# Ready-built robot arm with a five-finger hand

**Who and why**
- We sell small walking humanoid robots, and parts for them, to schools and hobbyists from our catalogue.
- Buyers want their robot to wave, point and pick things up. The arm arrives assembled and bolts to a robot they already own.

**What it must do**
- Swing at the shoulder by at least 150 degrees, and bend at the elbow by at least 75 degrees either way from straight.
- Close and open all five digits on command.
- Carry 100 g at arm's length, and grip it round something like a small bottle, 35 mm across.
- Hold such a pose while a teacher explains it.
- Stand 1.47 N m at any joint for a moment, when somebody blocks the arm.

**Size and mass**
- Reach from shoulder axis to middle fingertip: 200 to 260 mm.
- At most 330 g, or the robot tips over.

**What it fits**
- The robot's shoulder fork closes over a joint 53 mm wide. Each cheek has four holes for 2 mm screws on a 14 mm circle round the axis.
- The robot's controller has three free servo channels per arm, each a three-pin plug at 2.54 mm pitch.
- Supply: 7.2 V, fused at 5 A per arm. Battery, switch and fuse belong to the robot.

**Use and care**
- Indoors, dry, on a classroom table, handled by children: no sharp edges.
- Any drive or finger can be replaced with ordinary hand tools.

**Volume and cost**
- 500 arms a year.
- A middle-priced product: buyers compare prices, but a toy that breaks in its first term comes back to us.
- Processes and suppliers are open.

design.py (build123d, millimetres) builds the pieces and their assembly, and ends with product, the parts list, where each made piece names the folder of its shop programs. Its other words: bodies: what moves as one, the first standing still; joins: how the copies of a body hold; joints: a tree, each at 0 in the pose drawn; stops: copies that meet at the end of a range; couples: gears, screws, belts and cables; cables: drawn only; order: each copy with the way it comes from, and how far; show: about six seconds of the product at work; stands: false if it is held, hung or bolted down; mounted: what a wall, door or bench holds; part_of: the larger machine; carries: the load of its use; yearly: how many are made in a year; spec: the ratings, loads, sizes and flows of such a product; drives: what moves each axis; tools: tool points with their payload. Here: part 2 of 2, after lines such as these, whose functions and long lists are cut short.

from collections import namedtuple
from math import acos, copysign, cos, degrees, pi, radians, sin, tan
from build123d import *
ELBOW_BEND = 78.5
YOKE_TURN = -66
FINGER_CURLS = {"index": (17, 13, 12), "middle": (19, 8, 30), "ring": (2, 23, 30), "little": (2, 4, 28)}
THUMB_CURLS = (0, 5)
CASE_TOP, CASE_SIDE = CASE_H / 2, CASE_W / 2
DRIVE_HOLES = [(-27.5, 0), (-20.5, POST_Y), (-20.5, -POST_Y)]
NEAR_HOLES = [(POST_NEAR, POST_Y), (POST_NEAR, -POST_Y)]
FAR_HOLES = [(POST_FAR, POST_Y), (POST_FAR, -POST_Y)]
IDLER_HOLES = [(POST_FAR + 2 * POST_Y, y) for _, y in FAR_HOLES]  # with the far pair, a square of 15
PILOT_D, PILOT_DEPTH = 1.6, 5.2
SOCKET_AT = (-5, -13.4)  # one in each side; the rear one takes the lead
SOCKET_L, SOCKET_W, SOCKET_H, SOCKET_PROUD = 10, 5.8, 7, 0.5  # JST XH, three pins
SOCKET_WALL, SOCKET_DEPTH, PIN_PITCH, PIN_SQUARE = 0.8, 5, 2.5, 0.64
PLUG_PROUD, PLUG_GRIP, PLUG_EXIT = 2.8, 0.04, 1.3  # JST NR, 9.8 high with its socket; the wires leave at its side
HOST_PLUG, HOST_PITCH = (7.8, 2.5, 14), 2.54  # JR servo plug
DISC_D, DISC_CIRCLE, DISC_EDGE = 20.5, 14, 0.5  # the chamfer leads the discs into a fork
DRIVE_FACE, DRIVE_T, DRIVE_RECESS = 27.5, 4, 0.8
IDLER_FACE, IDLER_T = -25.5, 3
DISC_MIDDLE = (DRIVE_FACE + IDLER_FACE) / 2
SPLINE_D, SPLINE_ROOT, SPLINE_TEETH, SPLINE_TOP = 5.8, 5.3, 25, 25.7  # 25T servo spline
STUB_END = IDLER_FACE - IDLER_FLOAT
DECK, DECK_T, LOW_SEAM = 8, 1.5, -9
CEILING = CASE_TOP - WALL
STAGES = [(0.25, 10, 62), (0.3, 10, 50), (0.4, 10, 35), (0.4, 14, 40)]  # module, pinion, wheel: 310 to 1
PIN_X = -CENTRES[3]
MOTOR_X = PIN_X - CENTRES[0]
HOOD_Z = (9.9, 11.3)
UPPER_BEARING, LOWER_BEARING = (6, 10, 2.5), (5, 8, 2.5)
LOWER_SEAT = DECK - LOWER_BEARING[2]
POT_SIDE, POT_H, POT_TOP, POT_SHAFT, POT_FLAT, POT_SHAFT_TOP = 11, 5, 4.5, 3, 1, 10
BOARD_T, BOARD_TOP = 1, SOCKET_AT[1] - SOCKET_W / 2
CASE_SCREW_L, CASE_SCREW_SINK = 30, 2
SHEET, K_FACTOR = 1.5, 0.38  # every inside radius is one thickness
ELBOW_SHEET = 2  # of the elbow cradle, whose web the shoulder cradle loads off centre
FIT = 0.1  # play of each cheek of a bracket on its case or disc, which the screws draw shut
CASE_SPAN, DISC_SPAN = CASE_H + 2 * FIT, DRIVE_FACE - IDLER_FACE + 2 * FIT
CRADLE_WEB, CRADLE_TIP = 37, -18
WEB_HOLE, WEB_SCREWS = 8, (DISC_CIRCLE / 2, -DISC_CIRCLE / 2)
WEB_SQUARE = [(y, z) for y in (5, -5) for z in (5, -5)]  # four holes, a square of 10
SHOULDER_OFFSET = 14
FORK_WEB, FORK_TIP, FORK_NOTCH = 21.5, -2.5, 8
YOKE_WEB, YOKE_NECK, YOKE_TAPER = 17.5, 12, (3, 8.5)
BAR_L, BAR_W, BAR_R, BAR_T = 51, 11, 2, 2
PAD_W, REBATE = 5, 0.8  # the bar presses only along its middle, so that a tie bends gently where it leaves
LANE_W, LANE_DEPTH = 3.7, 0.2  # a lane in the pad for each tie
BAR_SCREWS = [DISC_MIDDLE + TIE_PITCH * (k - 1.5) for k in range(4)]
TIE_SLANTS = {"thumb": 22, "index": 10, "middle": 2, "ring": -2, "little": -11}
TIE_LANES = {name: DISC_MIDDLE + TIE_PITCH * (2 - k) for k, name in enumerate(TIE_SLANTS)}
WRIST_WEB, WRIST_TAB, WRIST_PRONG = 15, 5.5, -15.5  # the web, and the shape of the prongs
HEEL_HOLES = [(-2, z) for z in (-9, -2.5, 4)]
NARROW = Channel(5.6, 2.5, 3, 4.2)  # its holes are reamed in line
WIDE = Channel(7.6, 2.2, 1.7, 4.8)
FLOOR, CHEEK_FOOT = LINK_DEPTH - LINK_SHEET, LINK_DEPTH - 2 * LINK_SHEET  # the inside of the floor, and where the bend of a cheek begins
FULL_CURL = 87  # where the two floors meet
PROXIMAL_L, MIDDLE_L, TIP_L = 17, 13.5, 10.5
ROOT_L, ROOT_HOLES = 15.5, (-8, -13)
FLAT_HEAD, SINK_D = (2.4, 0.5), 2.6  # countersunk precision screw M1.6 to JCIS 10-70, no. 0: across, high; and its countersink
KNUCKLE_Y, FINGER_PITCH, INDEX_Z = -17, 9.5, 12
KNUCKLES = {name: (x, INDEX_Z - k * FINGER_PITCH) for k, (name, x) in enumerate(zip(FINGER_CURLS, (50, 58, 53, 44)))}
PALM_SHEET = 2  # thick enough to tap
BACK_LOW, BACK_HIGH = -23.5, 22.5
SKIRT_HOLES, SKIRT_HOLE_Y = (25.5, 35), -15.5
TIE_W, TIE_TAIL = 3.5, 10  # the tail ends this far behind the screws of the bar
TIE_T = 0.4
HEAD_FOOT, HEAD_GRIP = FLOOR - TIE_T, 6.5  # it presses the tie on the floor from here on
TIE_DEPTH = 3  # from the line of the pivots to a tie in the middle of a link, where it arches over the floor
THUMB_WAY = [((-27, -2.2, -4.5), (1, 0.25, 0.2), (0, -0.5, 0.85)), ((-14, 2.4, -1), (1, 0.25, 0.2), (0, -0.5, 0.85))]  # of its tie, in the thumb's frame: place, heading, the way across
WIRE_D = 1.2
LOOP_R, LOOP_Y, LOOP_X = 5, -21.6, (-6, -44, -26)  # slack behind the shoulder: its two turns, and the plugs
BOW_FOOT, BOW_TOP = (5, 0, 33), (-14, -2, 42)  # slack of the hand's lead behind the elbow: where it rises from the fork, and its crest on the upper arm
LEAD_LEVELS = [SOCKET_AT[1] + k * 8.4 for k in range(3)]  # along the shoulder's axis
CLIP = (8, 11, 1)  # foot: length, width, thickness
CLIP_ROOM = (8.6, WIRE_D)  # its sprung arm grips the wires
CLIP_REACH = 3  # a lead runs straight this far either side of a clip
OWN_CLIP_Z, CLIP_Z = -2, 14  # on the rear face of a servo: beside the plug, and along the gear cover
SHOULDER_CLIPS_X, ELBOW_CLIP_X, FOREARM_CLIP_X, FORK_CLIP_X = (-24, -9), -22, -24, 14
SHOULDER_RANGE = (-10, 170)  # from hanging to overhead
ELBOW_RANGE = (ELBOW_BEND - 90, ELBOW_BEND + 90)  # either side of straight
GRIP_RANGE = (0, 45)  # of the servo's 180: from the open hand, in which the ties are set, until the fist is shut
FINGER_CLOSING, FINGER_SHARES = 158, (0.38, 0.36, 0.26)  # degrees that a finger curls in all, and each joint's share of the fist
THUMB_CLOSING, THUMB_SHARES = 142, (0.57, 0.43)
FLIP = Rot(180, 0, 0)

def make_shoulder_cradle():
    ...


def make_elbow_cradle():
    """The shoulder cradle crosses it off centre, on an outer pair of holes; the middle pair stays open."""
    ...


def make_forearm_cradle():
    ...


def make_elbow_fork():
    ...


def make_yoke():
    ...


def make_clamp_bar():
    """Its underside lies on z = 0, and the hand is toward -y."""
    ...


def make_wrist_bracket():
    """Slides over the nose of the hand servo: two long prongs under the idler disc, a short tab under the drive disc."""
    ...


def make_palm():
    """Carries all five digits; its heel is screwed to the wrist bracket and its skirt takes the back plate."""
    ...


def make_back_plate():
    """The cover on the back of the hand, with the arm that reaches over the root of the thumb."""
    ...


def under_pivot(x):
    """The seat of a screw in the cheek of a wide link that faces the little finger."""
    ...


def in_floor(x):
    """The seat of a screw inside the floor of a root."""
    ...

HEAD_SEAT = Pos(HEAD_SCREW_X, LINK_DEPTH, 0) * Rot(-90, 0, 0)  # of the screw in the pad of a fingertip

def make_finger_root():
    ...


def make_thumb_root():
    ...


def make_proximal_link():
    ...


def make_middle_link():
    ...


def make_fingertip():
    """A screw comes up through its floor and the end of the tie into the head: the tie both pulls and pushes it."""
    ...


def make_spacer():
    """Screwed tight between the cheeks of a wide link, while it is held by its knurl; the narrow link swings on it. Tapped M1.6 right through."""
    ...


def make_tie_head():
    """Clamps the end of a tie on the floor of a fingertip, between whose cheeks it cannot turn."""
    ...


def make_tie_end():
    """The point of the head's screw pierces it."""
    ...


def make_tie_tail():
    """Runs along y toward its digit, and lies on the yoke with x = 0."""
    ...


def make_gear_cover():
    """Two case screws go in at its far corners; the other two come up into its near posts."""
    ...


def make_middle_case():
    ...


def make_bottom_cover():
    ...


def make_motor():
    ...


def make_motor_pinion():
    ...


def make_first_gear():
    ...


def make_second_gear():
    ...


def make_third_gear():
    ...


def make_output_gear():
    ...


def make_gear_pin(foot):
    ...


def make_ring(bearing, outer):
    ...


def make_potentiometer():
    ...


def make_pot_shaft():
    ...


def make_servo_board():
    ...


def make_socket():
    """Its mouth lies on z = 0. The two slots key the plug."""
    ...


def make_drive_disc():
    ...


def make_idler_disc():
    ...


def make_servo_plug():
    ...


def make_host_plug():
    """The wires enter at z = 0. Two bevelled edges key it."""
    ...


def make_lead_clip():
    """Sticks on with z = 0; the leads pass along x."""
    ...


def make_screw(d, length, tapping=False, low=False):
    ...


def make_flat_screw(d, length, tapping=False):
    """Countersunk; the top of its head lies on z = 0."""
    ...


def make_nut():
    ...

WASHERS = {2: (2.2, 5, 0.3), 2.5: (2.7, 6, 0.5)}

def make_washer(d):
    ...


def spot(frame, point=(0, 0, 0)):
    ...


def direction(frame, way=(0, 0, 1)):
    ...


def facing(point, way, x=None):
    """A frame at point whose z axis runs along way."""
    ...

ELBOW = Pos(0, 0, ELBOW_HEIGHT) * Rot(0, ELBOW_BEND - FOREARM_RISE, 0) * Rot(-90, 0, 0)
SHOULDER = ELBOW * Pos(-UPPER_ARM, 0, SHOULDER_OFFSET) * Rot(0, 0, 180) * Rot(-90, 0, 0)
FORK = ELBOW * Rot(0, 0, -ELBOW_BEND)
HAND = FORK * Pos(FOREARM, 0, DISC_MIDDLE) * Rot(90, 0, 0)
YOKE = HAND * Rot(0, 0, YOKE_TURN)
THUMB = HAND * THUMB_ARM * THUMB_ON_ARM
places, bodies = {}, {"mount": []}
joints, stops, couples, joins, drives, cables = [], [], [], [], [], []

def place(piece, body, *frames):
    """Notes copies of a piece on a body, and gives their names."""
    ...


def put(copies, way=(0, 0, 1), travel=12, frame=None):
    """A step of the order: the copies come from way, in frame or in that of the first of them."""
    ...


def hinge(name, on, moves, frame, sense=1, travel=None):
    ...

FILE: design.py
def strands(path, wires, d):
    """Wires side by side. path: body, frame, point, heading, the way across, and pitch; wires: a finish for each."""
    for k, finish in enumerate(wires):
        offset = k - (len(wires) - 1) / 2
        through = [[body, spot(frame, Vector(point) + Vector(across).normalized() * offset * pitch), direction(frame, heading).normalized()]
                   for body, frame, point, heading, across, pitch in path]
        cables.append({"d": d, "finish": finish, "through": through})


def socket_frame(side):
    return facing((SOCKET_AT[0], side * (CASE_SIDE + SOCKET_PROUD), SOCKET_AT[1]), (0, side, 0), (-side, 0, 0))


def servo(name, frame, case, output, turn, sense, travel, sheet=SHEET):
    """One servo with its discs and its joint. turn: the angle of its output; sense: the way of the joint about its z axis; sheet: the thickness of its cradle.
    Gives the steps that fit the servo and those that fit its discs."""
    shaft, sunk = frame * Rot(0, 0, turn), CASE_TOP - CASE_SCREW_SINK
    unit = [copy for piece in ("Middle case", "Gear cover", "Bottom cover", "Servo board", "Potentiometer") for copy in place(piece, case, frame)]
    unit += place("Case screw", case, *[frame * Pos(x, y, sunk) for x, y in FAR_HOLES], *[frame * Pos(x, y, -sunk) * FLIP for x, y in NEAR_HOLES])
    unit += place("Socket", case, frame * socket_frame(1), frame * socket_frame(-1))
    unit += place("Long gear pin", case, frame * Pos(PIN_X, 0, 0)) + place("Short gear pin", case, frame * Pos(MOTOR_X, 0, 0))
    unit += place("Motor", case, frame * Pos(MOTOR_X, 0, 0))
    for bearing, z in (("Upper", CEILING), ("Lower", LOWER_SEAT)):
        unit += place(f"{bearing} outer ring", case, frame * Pos(0, 0, z)) + place(f"{bearing} inner ring", output, frame * Pos(0, 0, z))
    unit += place("Pot shaft", output, shaft)
    wheel = place("Output gear", output, shaft)
    unit += wheel
    drives.append({"joint": name, "by": [unit[0], wheel[0]], "rated": 0.5, "peak": 1.47, "speed": 430, "brake": False})

    swings = output == "mount"  # the shoulder's case carries its gears round the standing output gear, like planets
    hinge(name, *((output, case) if swings else (case, output)), frame, sense, travel)
    driver, angle = name, turn
    for piece, x, (_, pinion_teeth, wheel_teeth) in zip(("Third gear", "Second gear", "First gear", "Motor pinion"), (PIN_X, MOTOR_X) * 2, reversed(STAGES)):
        ratio, gear = -wheel_teeth / pinion_teeth, f"{name} {piece.lower()}"
        angle *= ratio
        pinion = place(piece, gear, frame * Pos(x, 0, 0) * Rot(0, 0, angle % 360))
        hinge(gear, case, gear, frame * Pos(x, 0, 0), -sense if swings else sense)
        couples.append({"follows": gear, "drive": driver, "ratio": ratio, "between": pinion + wheel, **({"planet": True} if swings else {})})
        unit, driver, wheel = unit + pinion, gear, pinion
    strands([(case, frame, (4, 0, z), (0, 0, -1), (0, 1, 0), 1.5) for z in (POT_TOP - POT_H, BOARD_TOP)], ["grey plastic"] * 3, 0.6)

    stub = frame * Pos(0, 0, STUB_END) * FLIP
    discs = [put(place("Drive disc", output, shaft)), put(place("Screw M3x6", output, frame * Pos(0, 0, DRIVE_FACE - DRIVE_RECESS))),
             put(place("Idler disc", output, shaft), (0, 0, -1)), put(place("Washer M2.5", case, stub)),
             put(place("Tapping screw 2.5x6", case, stub * Pos(0, 0, WASHERS[2.5][2])))]
    return [put(unit, (1, 0, 0), 30, frame), *case_screws(frame, case, DRIVE_HOLES, FAR_HOLES, sheet=sheet)], discs


def case_screws(frame, body, drive_side, idler_side, drive_screw="Tapping screw 2x6", sheet=SHEET):
    face = CASE_SPAN / 2 + sheet
    return [put(place(drive_screw, body, *[frame * Pos(x, y, face) for x, y in drive_side])),
            put(place("Tapping screw 2x6", body, *[frame * Pos(x, y, -face) * FLIP for x, y in idler_side]))]


def disc_screws(frame, body, angles):
    """They take the whole thickness of the drive disc, and end 0.6 inside the idler, which carries no torque."""
    return [put(place(screw, body, *[frame * Rot(0, 0, a) * Pos(DISC_CIRCLE / 2, 0, z) * way for a in angles]))
            for screw, z, way in (("Tapping screw 2x6", DRIVE_FACE + FIT + SHEET, Location()), ("Tapping screw 2x4", IDLER_FACE - FIT - SHEET, FLIP))]


def bolts(body, frames, screw="Screw M2x5", grip=2 * SHEET):
    """Screws through two sheets, with their nuts."""
    return [put(place(screw, body, *frames)), put(place("Nut M2", body, *[f * Pos(0, 0, -grip) * FLIP for f in frames]), travel=6)]


def tail_frame(name):
    return YOKE * Pos(YOKE_WEB, 0, TIE_LANES[name]) * Rot(TIE_SLANTS[name], 0, 0)


def digit(name, root, frame, links, curls, closing, shares, approach=()):
    """A finger or the thumb with its tie. root: its fixed link; links: piece and length; approach: the tie's way to the root, in the digit's frame.
    Gives the steps that build it and screw it to the palm, and those that fix the end of its tie."""
    before = place(root, "forearm", frame)
    seat, steps, body, wide = frame, [{"put": before}], "forearm", root == "Thumb root"
    under = "Screw M1.6x3" if name in ("little", "thumb") else "Flat screw M1.6x3"  # flush toward the next finger, whose heads pass with 0.6 to spare
    along, across = (1, 0, 0), (0, 0, 1)
    on_web = (PAD_W / 2, YOKE_NECK / 2) if approach else (PAD_W / 2,)  # the thumb's tie lies on the yoke up to its edge
    path = [*[("yoke", tail_frame(name), (TIE_T / 2, y, 0), (0, 1, 0), across) for y in on_web],
            *[(body, frame, *point) for point in approach], (body, frame, (-(ROOT_L + NARROW.gap) / 2, TIE_DEPTH, 0), along, across)]
    for (piece, length), curl, share in zip(links, curls, shares):
        joint, frame = f"{name} {piece.lower()}", frame * Rot(0, 0, curl)
        link, travel = place(piece, joint, frame), (-curl, FULL_CURL - curl)
        hinge(joint, body, joint, frame, travel=travel)
        stops.extend({"joint": joint, "at": end, "between": link + before} for end in travel)
        # Between its stops each joint settles on what the hand holds; the couple gives its way to the fist of an empty hand
        couples.append({"follows": joint, "drive": "grip", "ratio": (share * (sum(curls) + closing) - curl) / GRIP_RANGE[1], "cable": True})
        holder = body if wide else joint
        spacer = place("Spacer", holder, frame)
        if wide:
            steps += [{"group": joint, "steps": [{"put": link}, put(spacer)]}, put([f"@{joint}"], along, frame=frame)]
        else:
            steps += [put(spacer), put(link, along)]
        steps += [put(place(screw, holder, frame * at), travel=6) for screw, at in (("Screw M1.6x3", Pos(0, 0, WIDE.width / 2)), (under, under_pivot(0)))]
        path.append((joint, frame, (HEAD_GRIP, FLOOR - TIE_T / 2, 0) if piece == "Fingertip" else (length / 2, TIE_DEPTH, 0), along, across))
        before, body, wide, tip, frame = link, joint, not wide, frame, frame * Pos(length, 0, 0)
    count = int(TIE_W / TIE_T)
    strands([(*point, (TIE_W - TIE_T) / (count - 1)) for point in path], ["black plastic"] * count, TIE_T)
    screws = place("Flat screw M1.6x3", "forearm", *[seat * in_floor(back) for back in ROOT_HOLES])
    anchor = [put(place(piece, body, tip), (0, -1, 0)) for piece in ("Tie end", "Tie head")] + [put(place("Flat tapping screw 1.6x5", body, tip * HEAD_SEAT), travel=6)]
    return [{"group": name, "steps": steps}, put([f"@{name}"], (0, -1, 0), 35, seat), put(screws)], anchor


# Every machine screw and nut goes in with removable threadlocker
# Upper arm: two cradles web to web, crossed.
shoulder_cradle, elbow_cradle = place("Shoulder cradle", "upper arm", SHOULDER), place("Elbow cradle", "upper arm", ELBOW)
shoulder_servo, shoulder_discs = servo("shoulder", SHOULDER, "upper arm", "mount", 0, -1, SHOULDER_RANGE)
elbow_servo, elbow_discs = servo("elbow", ELBOW, "upper arm", "forearm", -ELBOW_BEND, 1, ELBOW_RANGE, ELBOW_SHEET)
upper_arm = [{"put": elbow_cradle}, put(shoulder_cradle, (1, 0, 0)),
             *bolts("upper arm", [ELBOW * facing((ELBOW_SHEET - CRADLE_WEB, y, SHOULDER_OFFSET), (1, 0, 0)) for y in WEB_SCREWS], "Screw M2x6", ELBOW_SHEET + SHEET),
             *shoulder_servo, *shoulder_discs, *elbow_servo, *elbow_discs]

# Hand
hand = [{"put": place("Palm", "forearm", HAND)}, put(place("Wrist bracket", "forearm", HAND), (-1, 0, 0)),
        *bolts("forearm", [HAND * facing((WRIST_WEB + PALM_SHEET, y, z), (1, 0, 0)) for y, z in HEEL_HOLES], "Screw M2x6", SHEET + PALM_SHEET)]
hand_servo, hand_discs = servo("grip", HAND, "forearm", "yoke", YOKE_TURN, -1, GRIP_RANGE)
FINGER_LINKS = [("Proximal link", PROXIMAL_L), ("Middle link", MIDDLE_L), ("Fingertip", TIP_L)]
digits = [digit(name, "Finger root", HAND * Pos(x, KNUCKLE_Y, z), FINGER_LINKS, FINGER_CURLS[name], FINGER_CLOSING, FINGER_SHARES) for name, (x, z) in KNUCKLES.items()]
digits.append(digit("thumb", "Thumb root", THUMB, FINGER_LINKS[1:], THUMB_CURLS, THUMB_CLOSING, THUMB_SHARES, THUMB_WAY))
hand += [step for build, _ in digits for step in build]

# Yoke, on the bench: the bar hangs on its loose screws, each tie is pushed through its lane until the tail stands out, and the screws are drawn tight.
BAR = YOKE * facing((YOKE_WEB + TIE_T - LANE_DEPTH, 0, DISC_MIDDLE), (1, 0, 0), (0, 0, 1))
yoke = [{"put": place("Yoke", "yoke", YOKE)}, put(place("Clamp bar", "yoke", BAR)),
        put(place("Screw M1.6x4", "yoke", *[BAR * Pos(z - DISC_MIDDLE, 0, BAR_T) for z in BAR_SCREWS])),
        *[put(place("Tie tail", "yoke", tail_frame(name)), (0, 1, 0), 18) for name in TIE_SLANTS]]

# Forearm: the fork and the third cradle web to web, crossed; then the hand and the yoke. Only then is each tie threaded from the wrist under
# the spacers of its digit; the digit is held in the open pose while the head is screwed down, and the tie is cut off flush.
skirt_seats = [HAND * Pos(x, SKIRT_HOLE_Y, BACK_LOW) * FLIP for x in SKIRT_HOLES]
forearm = [{"put": place("Forearm cradle", "forearm", HAND)}, put(place("Elbow fork", "forearm", FORK), (-1, 0, 0)),
           *bolts("forearm", [FORK * facing((FORK_WEB - SHEET, y, DISC_MIDDLE + z), (-1, 0, 0)) for y, z in WEB_SQUARE]),
           *hand_servo, {"group": "hand", "steps": hand}, put(["@hand"], (1, 0, 0), 35, HAND),
           *case_screws(HAND, "forearm", NEAR_HOLES, IDLER_HOLES, "Low tapping screw 2x6"), *hand_discs,
           {"group": "yoke with ties", "steps": yoke}, put(["@yoke with ties"], (0, -1, 0), 30, HAND), *disc_screws(YOKE, "yoke", (-90, 0, 90)),
           *[step for _, anchor in digits for step in anchor],
           put(place("Back plate", "forearm", HAND), (0, -1, 0), 30), put(place("Washer M2", "forearm", *skirt_seats), travel=6),
           put(place("Screw M2x4", "forearm", *[seat * Pos(0, 0, WASHERS[2][2]) for seat in skirt_seats]), travel=6)]

# Leads
OWN_CLIP = SHOULDER * facing((SOCKET_AT[0], -CASE_SIDE, OWN_CLIP_Z), (0, -1, 0), (0, 0, 1))
SHARED_CLIPS = [SHOULDER * facing((x, -CASE_SIDE, CLIP_Z), (0, -1, 0), (1, 0, 0)) for x in SHOULDER_CLIPS_X]
ELBOW_CLIPS = [ELBOW * facing((SOCKET_AT[0] + 2, CASE_SIDE, OWN_CLIP_Z), (0, 1, 0), (0, 0, 1)), ELBOW * facing((ELBOW_CLIP_X, CASE_SIDE, CLIP_Z), (0, 1, 0), (-1, 0, 0))]
FOREARM_CLIP = HAND * facing((FOREARM_CLIP_X, CASE_SIDE, CLIP_Z), (0, 1, 0), (-1, 0, 0))
FORK_CLIP = FORK * facing((FORK_CLIP_X, 0, DRIVE_FACE + FIT + SHEET), (0, 0, 1), (-1, 0, 0))
SERVO_PLUGS = [SHOULDER * socket_frame(-1), ELBOW * socket_frame(1), HAND * socket_frame(1)]
HOST_PLUGS = [SHOULDER * facing((LOOP_X[2], LOOP_Y - 2 * LOOP_R, z), (-1, 0, 0), (0, 0, 1)) for z in LEAD_LEVELS]
plugs = place("Servo plug", "upper arm", *SERVO_PLUGS[:2]) + place("Servo plug", "forearm", SERVO_PLUGS[2])
clips = place("Lead clip", "upper arm", OWN_CLIP, *SHARED_CLIPS, *ELBOW_CLIPS) + place("Lead clip", "forearm", FOREARM_CLIP, FORK_CLIP)
host_plugs = place("Host plug", "mount", *HOST_PLUGS)
joins += [[plug, socket, "press"] for plug, socket in zip(plugs, ("Socket-2", "Socket-3", "Socket-5"))]
CLIP_SEATS = ("Middle case-1", "Gear cover-1", "Gear cover-1", "Middle case-2", "Gear cover-2", "Gear cover-3", "Elbow fork-1")
joins += [[clip, seat, "glue"] for clip, seat in zip(clips, CLIP_SEATS)]  # their own adhesive pads


def through_clip(body, clip, side):
    return [(body, clip, (x, side, CLIP[2] + CLIP_ROOM[1] / 2), (1, 0, 0), (0, 1, 0)) for x in (-CLIP_REACH, CLIP_REACH)]


def lead_arc(body, centre, angles, z):
    """Points of a bend behind the shoulder servo, square to its shaft."""
    sense = 1 if angles[-1] > angles[0] else -1
    return [(body, SHOULDER, (centre[0] + LOOP_R * cos(a), centre[1] + LOOP_R * sin(a), z), (-sense * sin(a), sense * cos(a), 0), (0, 0, 1))
            for a in map(radians, angles)]


def over_shoulder(side):
    """Through the two shared clips, and back toward the slack loop."""
    turn = lead_arc("upper arm", (LOOP_X[0], LOOP_Y + LOOP_R), range(45, -91, -45), CLIP_Z + side)
    return [point for clip in SHARED_CLIPS for point in through_clip("upper arm", clip, side)] + turn


def out_of_own_clip():
    """The shoulder's lead: through its clip, and a quarter turn away from the case."""
    level_in_clip = CLIP[2] + CLIP_ROOM[1] / 2
    turn = [("upper arm", OWN_CLIP, (CLIP_REACH + LOOP_R * sin(a), 0, level_in_clip + LOOP_R * (1 - cos(a))), (cos(a), 0, sin(a)), (0, 1, 0)) for a in (pi / 4, pi / 2)]
    return through_clip("upper arm", OWN_CLIP, 0) + turn


# Each point: body, frame, place, heading, and the way across the three wires. Two clips hold the elbow's lead flat on its servo, 2.3 under
# the sweep of the fork's lip. The hand's lead is clipped to the fork and crosses the elbow in a bow, which stays slack with the arm straight.
LEAD_WAYS = [
    [*out_of_own_clip(), ("upper arm", SHOULDER, (-15, -24, 4), (-1, 0, -0.5), (0, 1, 0))],
    [*through_clip("upper arm", ELBOW_CLIPS[0], 0), ("upper arm", ELBOW, (-7.5, 11, 10), (-1, 0, 1), (1, 0, 1)), *through_clip("upper arm", ELBOW_CLIPS[1], 0),
     ("upper arm", ELBOW, (-31, 12.5, 20), (-0.3, 0, 1), (1, 0, 0.3)), ("upper arm", ELBOW, (-33, 4, 26), (-0.3, -1, 0), (1, -0.3, 0)),
     ("upper arm", ELBOW, (-38, -8, 25.8), (-1, -1, 0), (1, -1, 0)), *over_shoulder(-2)],
    [("forearm", HAND, (-8, 12.3, 7), (-0.6, 0, 1), (1, 0, 0.6)),
     *through_clip("forearm", FOREARM_CLIP, 0), ("forearm", HAND, (-32, 17, 12), (-0.1, 1, -0.6), (0, 0.6, 1)),
     ("forearm", HAND, (-34, 26, 4), (-0.4, 1, -0.8), (0, 0.6, 1)), *through_clip("forearm", FORK_CLIP, 0),
     ("forearm", FORK, BOW_FOOT, (-1, 0, 1), (0, -1, 0)), ("upper arm", ELBOW, BOW_TOP, (-1, -0.3, 0), (0.3, -1, 0)),
     ("upper arm", ELBOW, (-36, -14.5, 26), (-1, -0.3, -0.1), (0.3, -1, 0)), *over_shoulder(2)]]
for servo_plug, host_plug, way, z in zip(SERVO_PLUGS, HOST_PLUGS, LEAD_WAYS, LEAD_LEVELS):
    slack = lead_arc("mount", (LOOP_X[1], LOOP_Y - LOOP_R), range(90, 271, 45), z)  # pays out round the nose of the shoulder servo
    strands([(way[0][0], servo_plug, (0, (SOCKET_W - 1) / 2, PLUG_EXIT), (0, 1, 0), (-1, 0, 0), PIN_PITCH), *[(*point, WIRE_D) for point in way + slack],
             ("mount", host_plug, (0, 0, 0), (0, 0, -1), (1, 0, 0), HOST_PITCH)], ["brown plastic", "red plastic", "yellow plastic"], WIRE_D)

order = [*upper_arm, {"group": "forearm", "steps": forearm}, put(["@forearm"], (1, 0, 0), 30, FORK), *disc_screws(FORK, "forearm", (-90, 90)),
         *[put([copy]) for copy in plugs + clips], put(host_plugs, (0, 0, -1))]


def copies(piece, shape):
    return [frame * shape for frame in places[piece]]


if __name__ == "__main__":
    assembly = Compound(children=[
        *copies("Shoulder cradle", make_shoulder_cradle()),  # Shoulder cradle
        *copies("Elbow cradle", make_elbow_cradle()),  # Elbow cradle
        *copies("Forearm cradle", make_forearm_cradle()),  # Forearm cradle
        *copies("Elbow fork", make_elbow_fork()),  # Elbow fork
        *copies("Wrist bracket", make_wrist_bracket()),  # Wrist bracket
        *copies("Yoke", make_yoke()),  # Yoke
        *copies("Clamp bar", make_clamp_bar()),  # Clamp bar
        *copies("Palm", make_palm()),  # Palm
        *copies("Back plate", make_back_plate()),  # Back plate
        *copies("Finger root", make_finger_root()),  # Finger root
        *copies("Thumb root", make_thumb_root()),  # Thumb root
        *copies("Proximal link", make_proximal_link()),  # Proximal link
        *copies("Middle link", make_middle_link()),  # Middle link
        *copies("Fingertip", make_fingertip()),  # Fingertip
        *copies("Spacer", make_spacer()),  # Spacer
        *copies("Tie head", make_tie_head()),  # Tie head
        *copies("Tie end", make_tie_end()),  # Tie end
        *copies("Tie tail", make_tie_tail()),  # Tie tail
        *copies("Gear cover", make_gear_cover()),  # Gear cover
        *copies("Middle case", make_middle_case()),  # Middle case
        *copies("Bottom cover", make_bottom_cover()),  # Bottom cover
        *copies("Case screw", make_screw(2, CASE_SCREW_L)),  # Case screw
        *copies("Motor", make_motor()),  # Motor
        *copies("Motor pinion", make_motor_pinion()),  # Motor pinion
        *copies("First gear", make_first_gear()),  # First gear
        *copies("Second gear", make_second_gear()),  # Second gear
        *copies("Third gear", make_third_gear()),  # Third gear
        *copies("Output gear", make_output_gear()),  # Output gear
        *copies("Long gear pin", make_gear_pin(DECK - DECK_T)),  # Long gear pin
        *copies("Short gear pin", make_gear_pin(HOOD_Z[1] - 1)),  # Short gear pin
        *copies("Upper outer ring", make_ring(UPPER_BEARING, outer=True)),  # Upper outer ring
        *copies("Upper inner ring", make_ring(UPPER_BEARING, outer=False)),  # Upper inner ring
        *copies("Lower outer ring", make_ring(LOWER_BEARING, outer=True)),  # Lower outer ring
        *copies("Lower inner ring", make_ring(LOWER_BEARING, outer=False)),  # Lower inner ring
        *copies("Potentiometer", make_potentiometer()),  # Potentiometer
        *copies("Pot shaft", make_pot_shaft()),  # Pot shaft
        *copies("Servo board", make_servo_board()),  # Servo board
        *copies("Socket", make_socket()),  # Socket
        *copies("Drive disc", make_drive_disc()),  # Drive disc
        *copies("Idler disc", make_idler_disc()),  # Idler disc
        *copies("Servo plug", make_servo_plug()),  # Servo plug
        *copies("Host plug", make_host_plug()),  # Host plug
        *copies("Lead clip", make_lead_clip()),  # Lead clip
        *copies("Screw M1.6x3", make_screw(1.6, 3)),  # Screw M1.6x3
        *copies("Screw M1.6x4", make_screw(1.6, 4)),  # Screw M1.6x4
        *copies("Flat screw M1.6x3", make_flat_screw(1.6, 3)),  # Flat screw M1.6x3
        *copies("Flat tapping screw 1.6x5", make_flat_screw(1.6, 5, tapping=True)),  # Flat tapping screw 1.6x5
        *copies("Screw M2x4", make_screw(2, 4)),  # Screw M2x4
        *copies("Screw M2x5", make_screw(2, 5)),  # Screw M2x5
        *copies("Screw M2x6", make_screw(2, 6)),  # Screw M2x6
        *copies("Screw M3x6", make_screw(3, 6)),  # Screw M3x6
        *copies("Tapping screw 2x4", make_screw(2, 4, tapping=True)),  # Tapping screw 2x4
        *copies("Tapping screw 2x6", make_screw(2, 6, tapping=True)),  # Tapping screw 2x6
        *copies("Tapping screw 2.5x6", make_screw(2.5, 6, tapping=True)),  # Tapping screw 2.5x6
        *copies("Low tapping screw 2x6", make_screw(2, 6, tapping=True, low=True)),  # Low tapping screw 2x6
        *copies("Nut M2", make_nut()),  # Nut M2
        *copies("Washer M2", make_washer(2)),  # Washer M2
        *copies("Washer M2.5", make_washer(2.5)),  # Washer M2.5
    ])

SERVO = "QDS-15RO dual-shaft digital servo, 5 to 7.2 V, 1.5 A, 15 kg cm"


def of_servo(material, finish, **more):
    return {"bought": SERVO, "material": material, "finish": finish, **more}


def thread(male, d, pitch, start, end):
    return {"male": male, "d": d, "pitch": pitch, "from": list(start), "to": list(end)}


SHEET_PIECES = ["Shoulder cradle", "Elbow cradle", "Forearm cradle", "Elbow fork", "Wrist bracket", "Yoke", "Clamp bar",
                "Palm", "Back plate", "Finger root", "Thumb root", "Proximal link", "Middle link", "Fingertip"]

product = {
    "name": "Humanoid robot arm with three servos and a five-finger hand",
    "yearly": 500,
    "part_of": "humanoid biped robot",
    "pieces": {
        **{piece: {"folder": piece.lower().replace(" ", "_"), "material": "aluminium 5052-H32", "finish": "aluminium"} for piece in SHEET_PIECES},
        "Spacer": {"folder": "spacer", "material": "brass C360", "finish": "brass"},
        "Tie head": {"folder": "tie_head", "material": "PA6", "finish": "black plastic"},
        **{f"Tie {end}": {"bought": f"drawn nylon strapping {TIE_W} x {TIE_T}, cut to length, its {end}", "material": "PA6", "finish": "black plastic"} for end in ("end", "tail")},
        "Gear cover": of_servo("PA6-GF30", "black plastic", threads=[thread(False, 2, 0.4, (x, y, DECK), (x, y, DECK + PILOT_DEPTH)) for x, y in NEAR_HOLES]),
        "Middle case": of_servo("PA6-GF30", "black plastic"),
        "Bottom cover": of_servo("PA6-GF30", "black plastic", threads=[thread(False, 2, 0.4, (x, y, LOW_SEAM), (x, y, LOW_SEAM - PILOT_DEPTH)) for x, y in FAR_HOLES]),
        "Case screw": of_servo("bolt steel 23MnB4", "blackened steel", threads=[thread(True, 2, 0.4, (0, 0, 8 - CASE_SCREW_L), (0, 0, -CASE_SCREW_L))]),
        "Motor": of_servo("steel DC01", "zinc steel", grams=21),
        "Motor pinion": of_servo("brass C360", "brass"),
        "First gear": of_servo("brass C360", "brass"),
        "Second gear": of_servo("brass C360", "brass"),
        "Third gear": of_servo("alloy steel 42CrMo4", "steel"),
        "Output gear": of_servo("alloy steel 42CrMo4", "steel", threads=[thread(False, 3, 0.5, (0, 0, SPLINE_TOP), (0, 0, SPLINE_TOP - 6))]),
        **{piece: of_servo("bearing steel 100Cr6", "steel") for piece in
           ("Long gear pin", "Short gear pin", "Upper outer ring", "Upper inner ring", "Lower outer ring", "Lower inner ring")},
        "Potentiometer": of_servo("PBT-GF30", "dark green plastic", grams=1.5),
        "Pot shaft": of_servo("acetal (POM)", "black plastic"),
        "Servo board": of_servo("FR4", "green plastic", grams=2),
        "Socket": of_servo("PA6", "white plastic"),
        "Drive disc": {"bought": "25T servo disc horn 20.5", "material": "PA6-GF30", "finish": "black plastic"},
        "Idler disc": {"bought": "servo idler disc 20.5", "material": "PA6-GF30", "finish": "black plastic"},
        "Servo plug": {"bought": "JST 03NR side-entry plug for an XH socket, 2 A, on a 24 AWG lead", "material": "PA6", "finish": "black plastic"},
        "Host plug": {"bought": "JR servo plug, 3 pins at 2.54, 3 A, on a 24 AWG lead", "material": "PA6", "finish": "black plastic"},
        "Lead clip": {"bought": "adhesive cable clip 8 x 11", "material": "PA6", "finish": "black plastic"},
        **{f"Screw {size}": {"bought": f"ISO7045 {size}", "finish": "nickel"} for size in ("M1.6x3", "M1.6x4", "M2x4", "M2x5", "M2x6", "M3x6")},
        **{f"Tapping screw {size}": {"bought": f"TAPPING {size}", "finish": "nickel"} for size in ("2x4", "2x6", "2.5x6")},
        "Flat screw M1.6x3": {"bought": "countersunk precision screw M1.6x3, head 2.4 x 0.5", "material": "cold-heading steel C10C", "finish": "nickel",
                              "threads": [thread(True, 1.6, 0.35, (0, 0, -FLAT_HEAD[1]), (0, 0, -3))]},
        "Flat tapping screw 1.6x5": {"bought": "countersunk pointed tapping screw 1.6x5, head 2.4 x 0.5", "material": "cold-heading steel C10C", "finish": "nickel",
                                     "threads": [thread(True, 1.6, -0.7, (0, 0, -FLAT_HEAD[1]), (0, 0, -5))]},
        "Low tapping screw 2x6": {"bought": "wafer-head tapping screw 2x6, head 4 x 0.8", "material": "cold-heading steel C10C", "finish": "nickel",
                                  "threads": [thread(True, 2, -0.9, (0, 0, 0), (0, 0, -6))]},
        "Nut M2": {"bought": "ISO4032 M2", "finish": "nickel"},
        **{f"Washer M{d}": {"bought": f"ISO7089 M{d}", "finish": "nickel"} for d in WASHERS},
    },
    "bodies": bodies,
    "joins": joins,
    "joints": joints,
    "stops": stops,
    "couples": couples,
    # The rating of 0.5 N m is a third of stall, an estimate. Bending and sliding the five ties takes about 0.05 N m round a bar of 35,
    # and 0.2 to 0.3 in a fist. Holding 100 g on that bar by friction takes 3.3 N of squeeze, and 0.4 N m in all.
    "drives": drives,
    "tools": [{"on": "Palm-1", "at": spot(HAND, (50, 0, 0)), "payload_kg": 0.1}],
    # One rail from the host's 7.2 V battery, which gives more on a fresh charge than these servos take: their type is still open.
    # At 7.2 V it carries 4.5 A at most, behind the host's switch and fuse, which cut all three drives.
    # Each servo has its own lead of 24 AWG (brown: ground, red: supply, 1.5 A at stall, yellow: a pulse of 500 to 2500 us):
    #   shoulder: Host plug-1, slack loop, Lead clip-1, Servo plug-1, Socket-2, Servo board-1
    #   elbow: Host plug-2, slack loop, Lead clip-3, -2, -5 and -4, Servo plug-2, Socket-3, Servo board-2
    #   grip: Host plug-3, slack loop, Lead clip-3 and -2, over the elbow's axis, Lead clip-7 and -6, Servo plug-3, Socket-5, Servo board-3
    # In a servo, the H-bridge on the board feeds the motor by its two soldered terminals, and three grey wires reach the potentiometer.
    # There is no brake and no other sensor. The black cables are the five ties, and carry no current.
    "cables": cables,
    "order": order,
    "show": [{"move": {"shoulder": 90}, "seconds": 1.2}, {"move": {"elbow": ELBOW_BEND}, "seconds": 1},
             {"move": {"grip": GRIP_RANGE[1]}, "seconds": 1}, {"move": {"elbow": 0}, "seconds": 1}, {"move": {"shoulder": 0}, "seconds": 1.2},
             {"move": {"grip": 0}, "seconds": 0.8}],
    "stands": False,
    "mounted": ["Drive disc-1", "Idler disc-1", *host_plugs],
    "carries": [{"on": [f"Fingertip-{k + 1}" for k in range(len(KNUCKLES))], "newtons": 1}],
    "spec": {"grams": 290, "volts": 7.2, "mates": [[disc, f"PCD {DISC_CIRCLE}"] for disc in ("Drive disc-1", "Idler disc-1")],
             "loads": [{"joint": drive["joint"], "newton_metres": drive["peak"]} for drive in drives],
             "work": [{"drive": "grip", "by": "motor", "out": "middle proximal link", "travel": 60, "newtons": 40, "rated": 500}]},
}
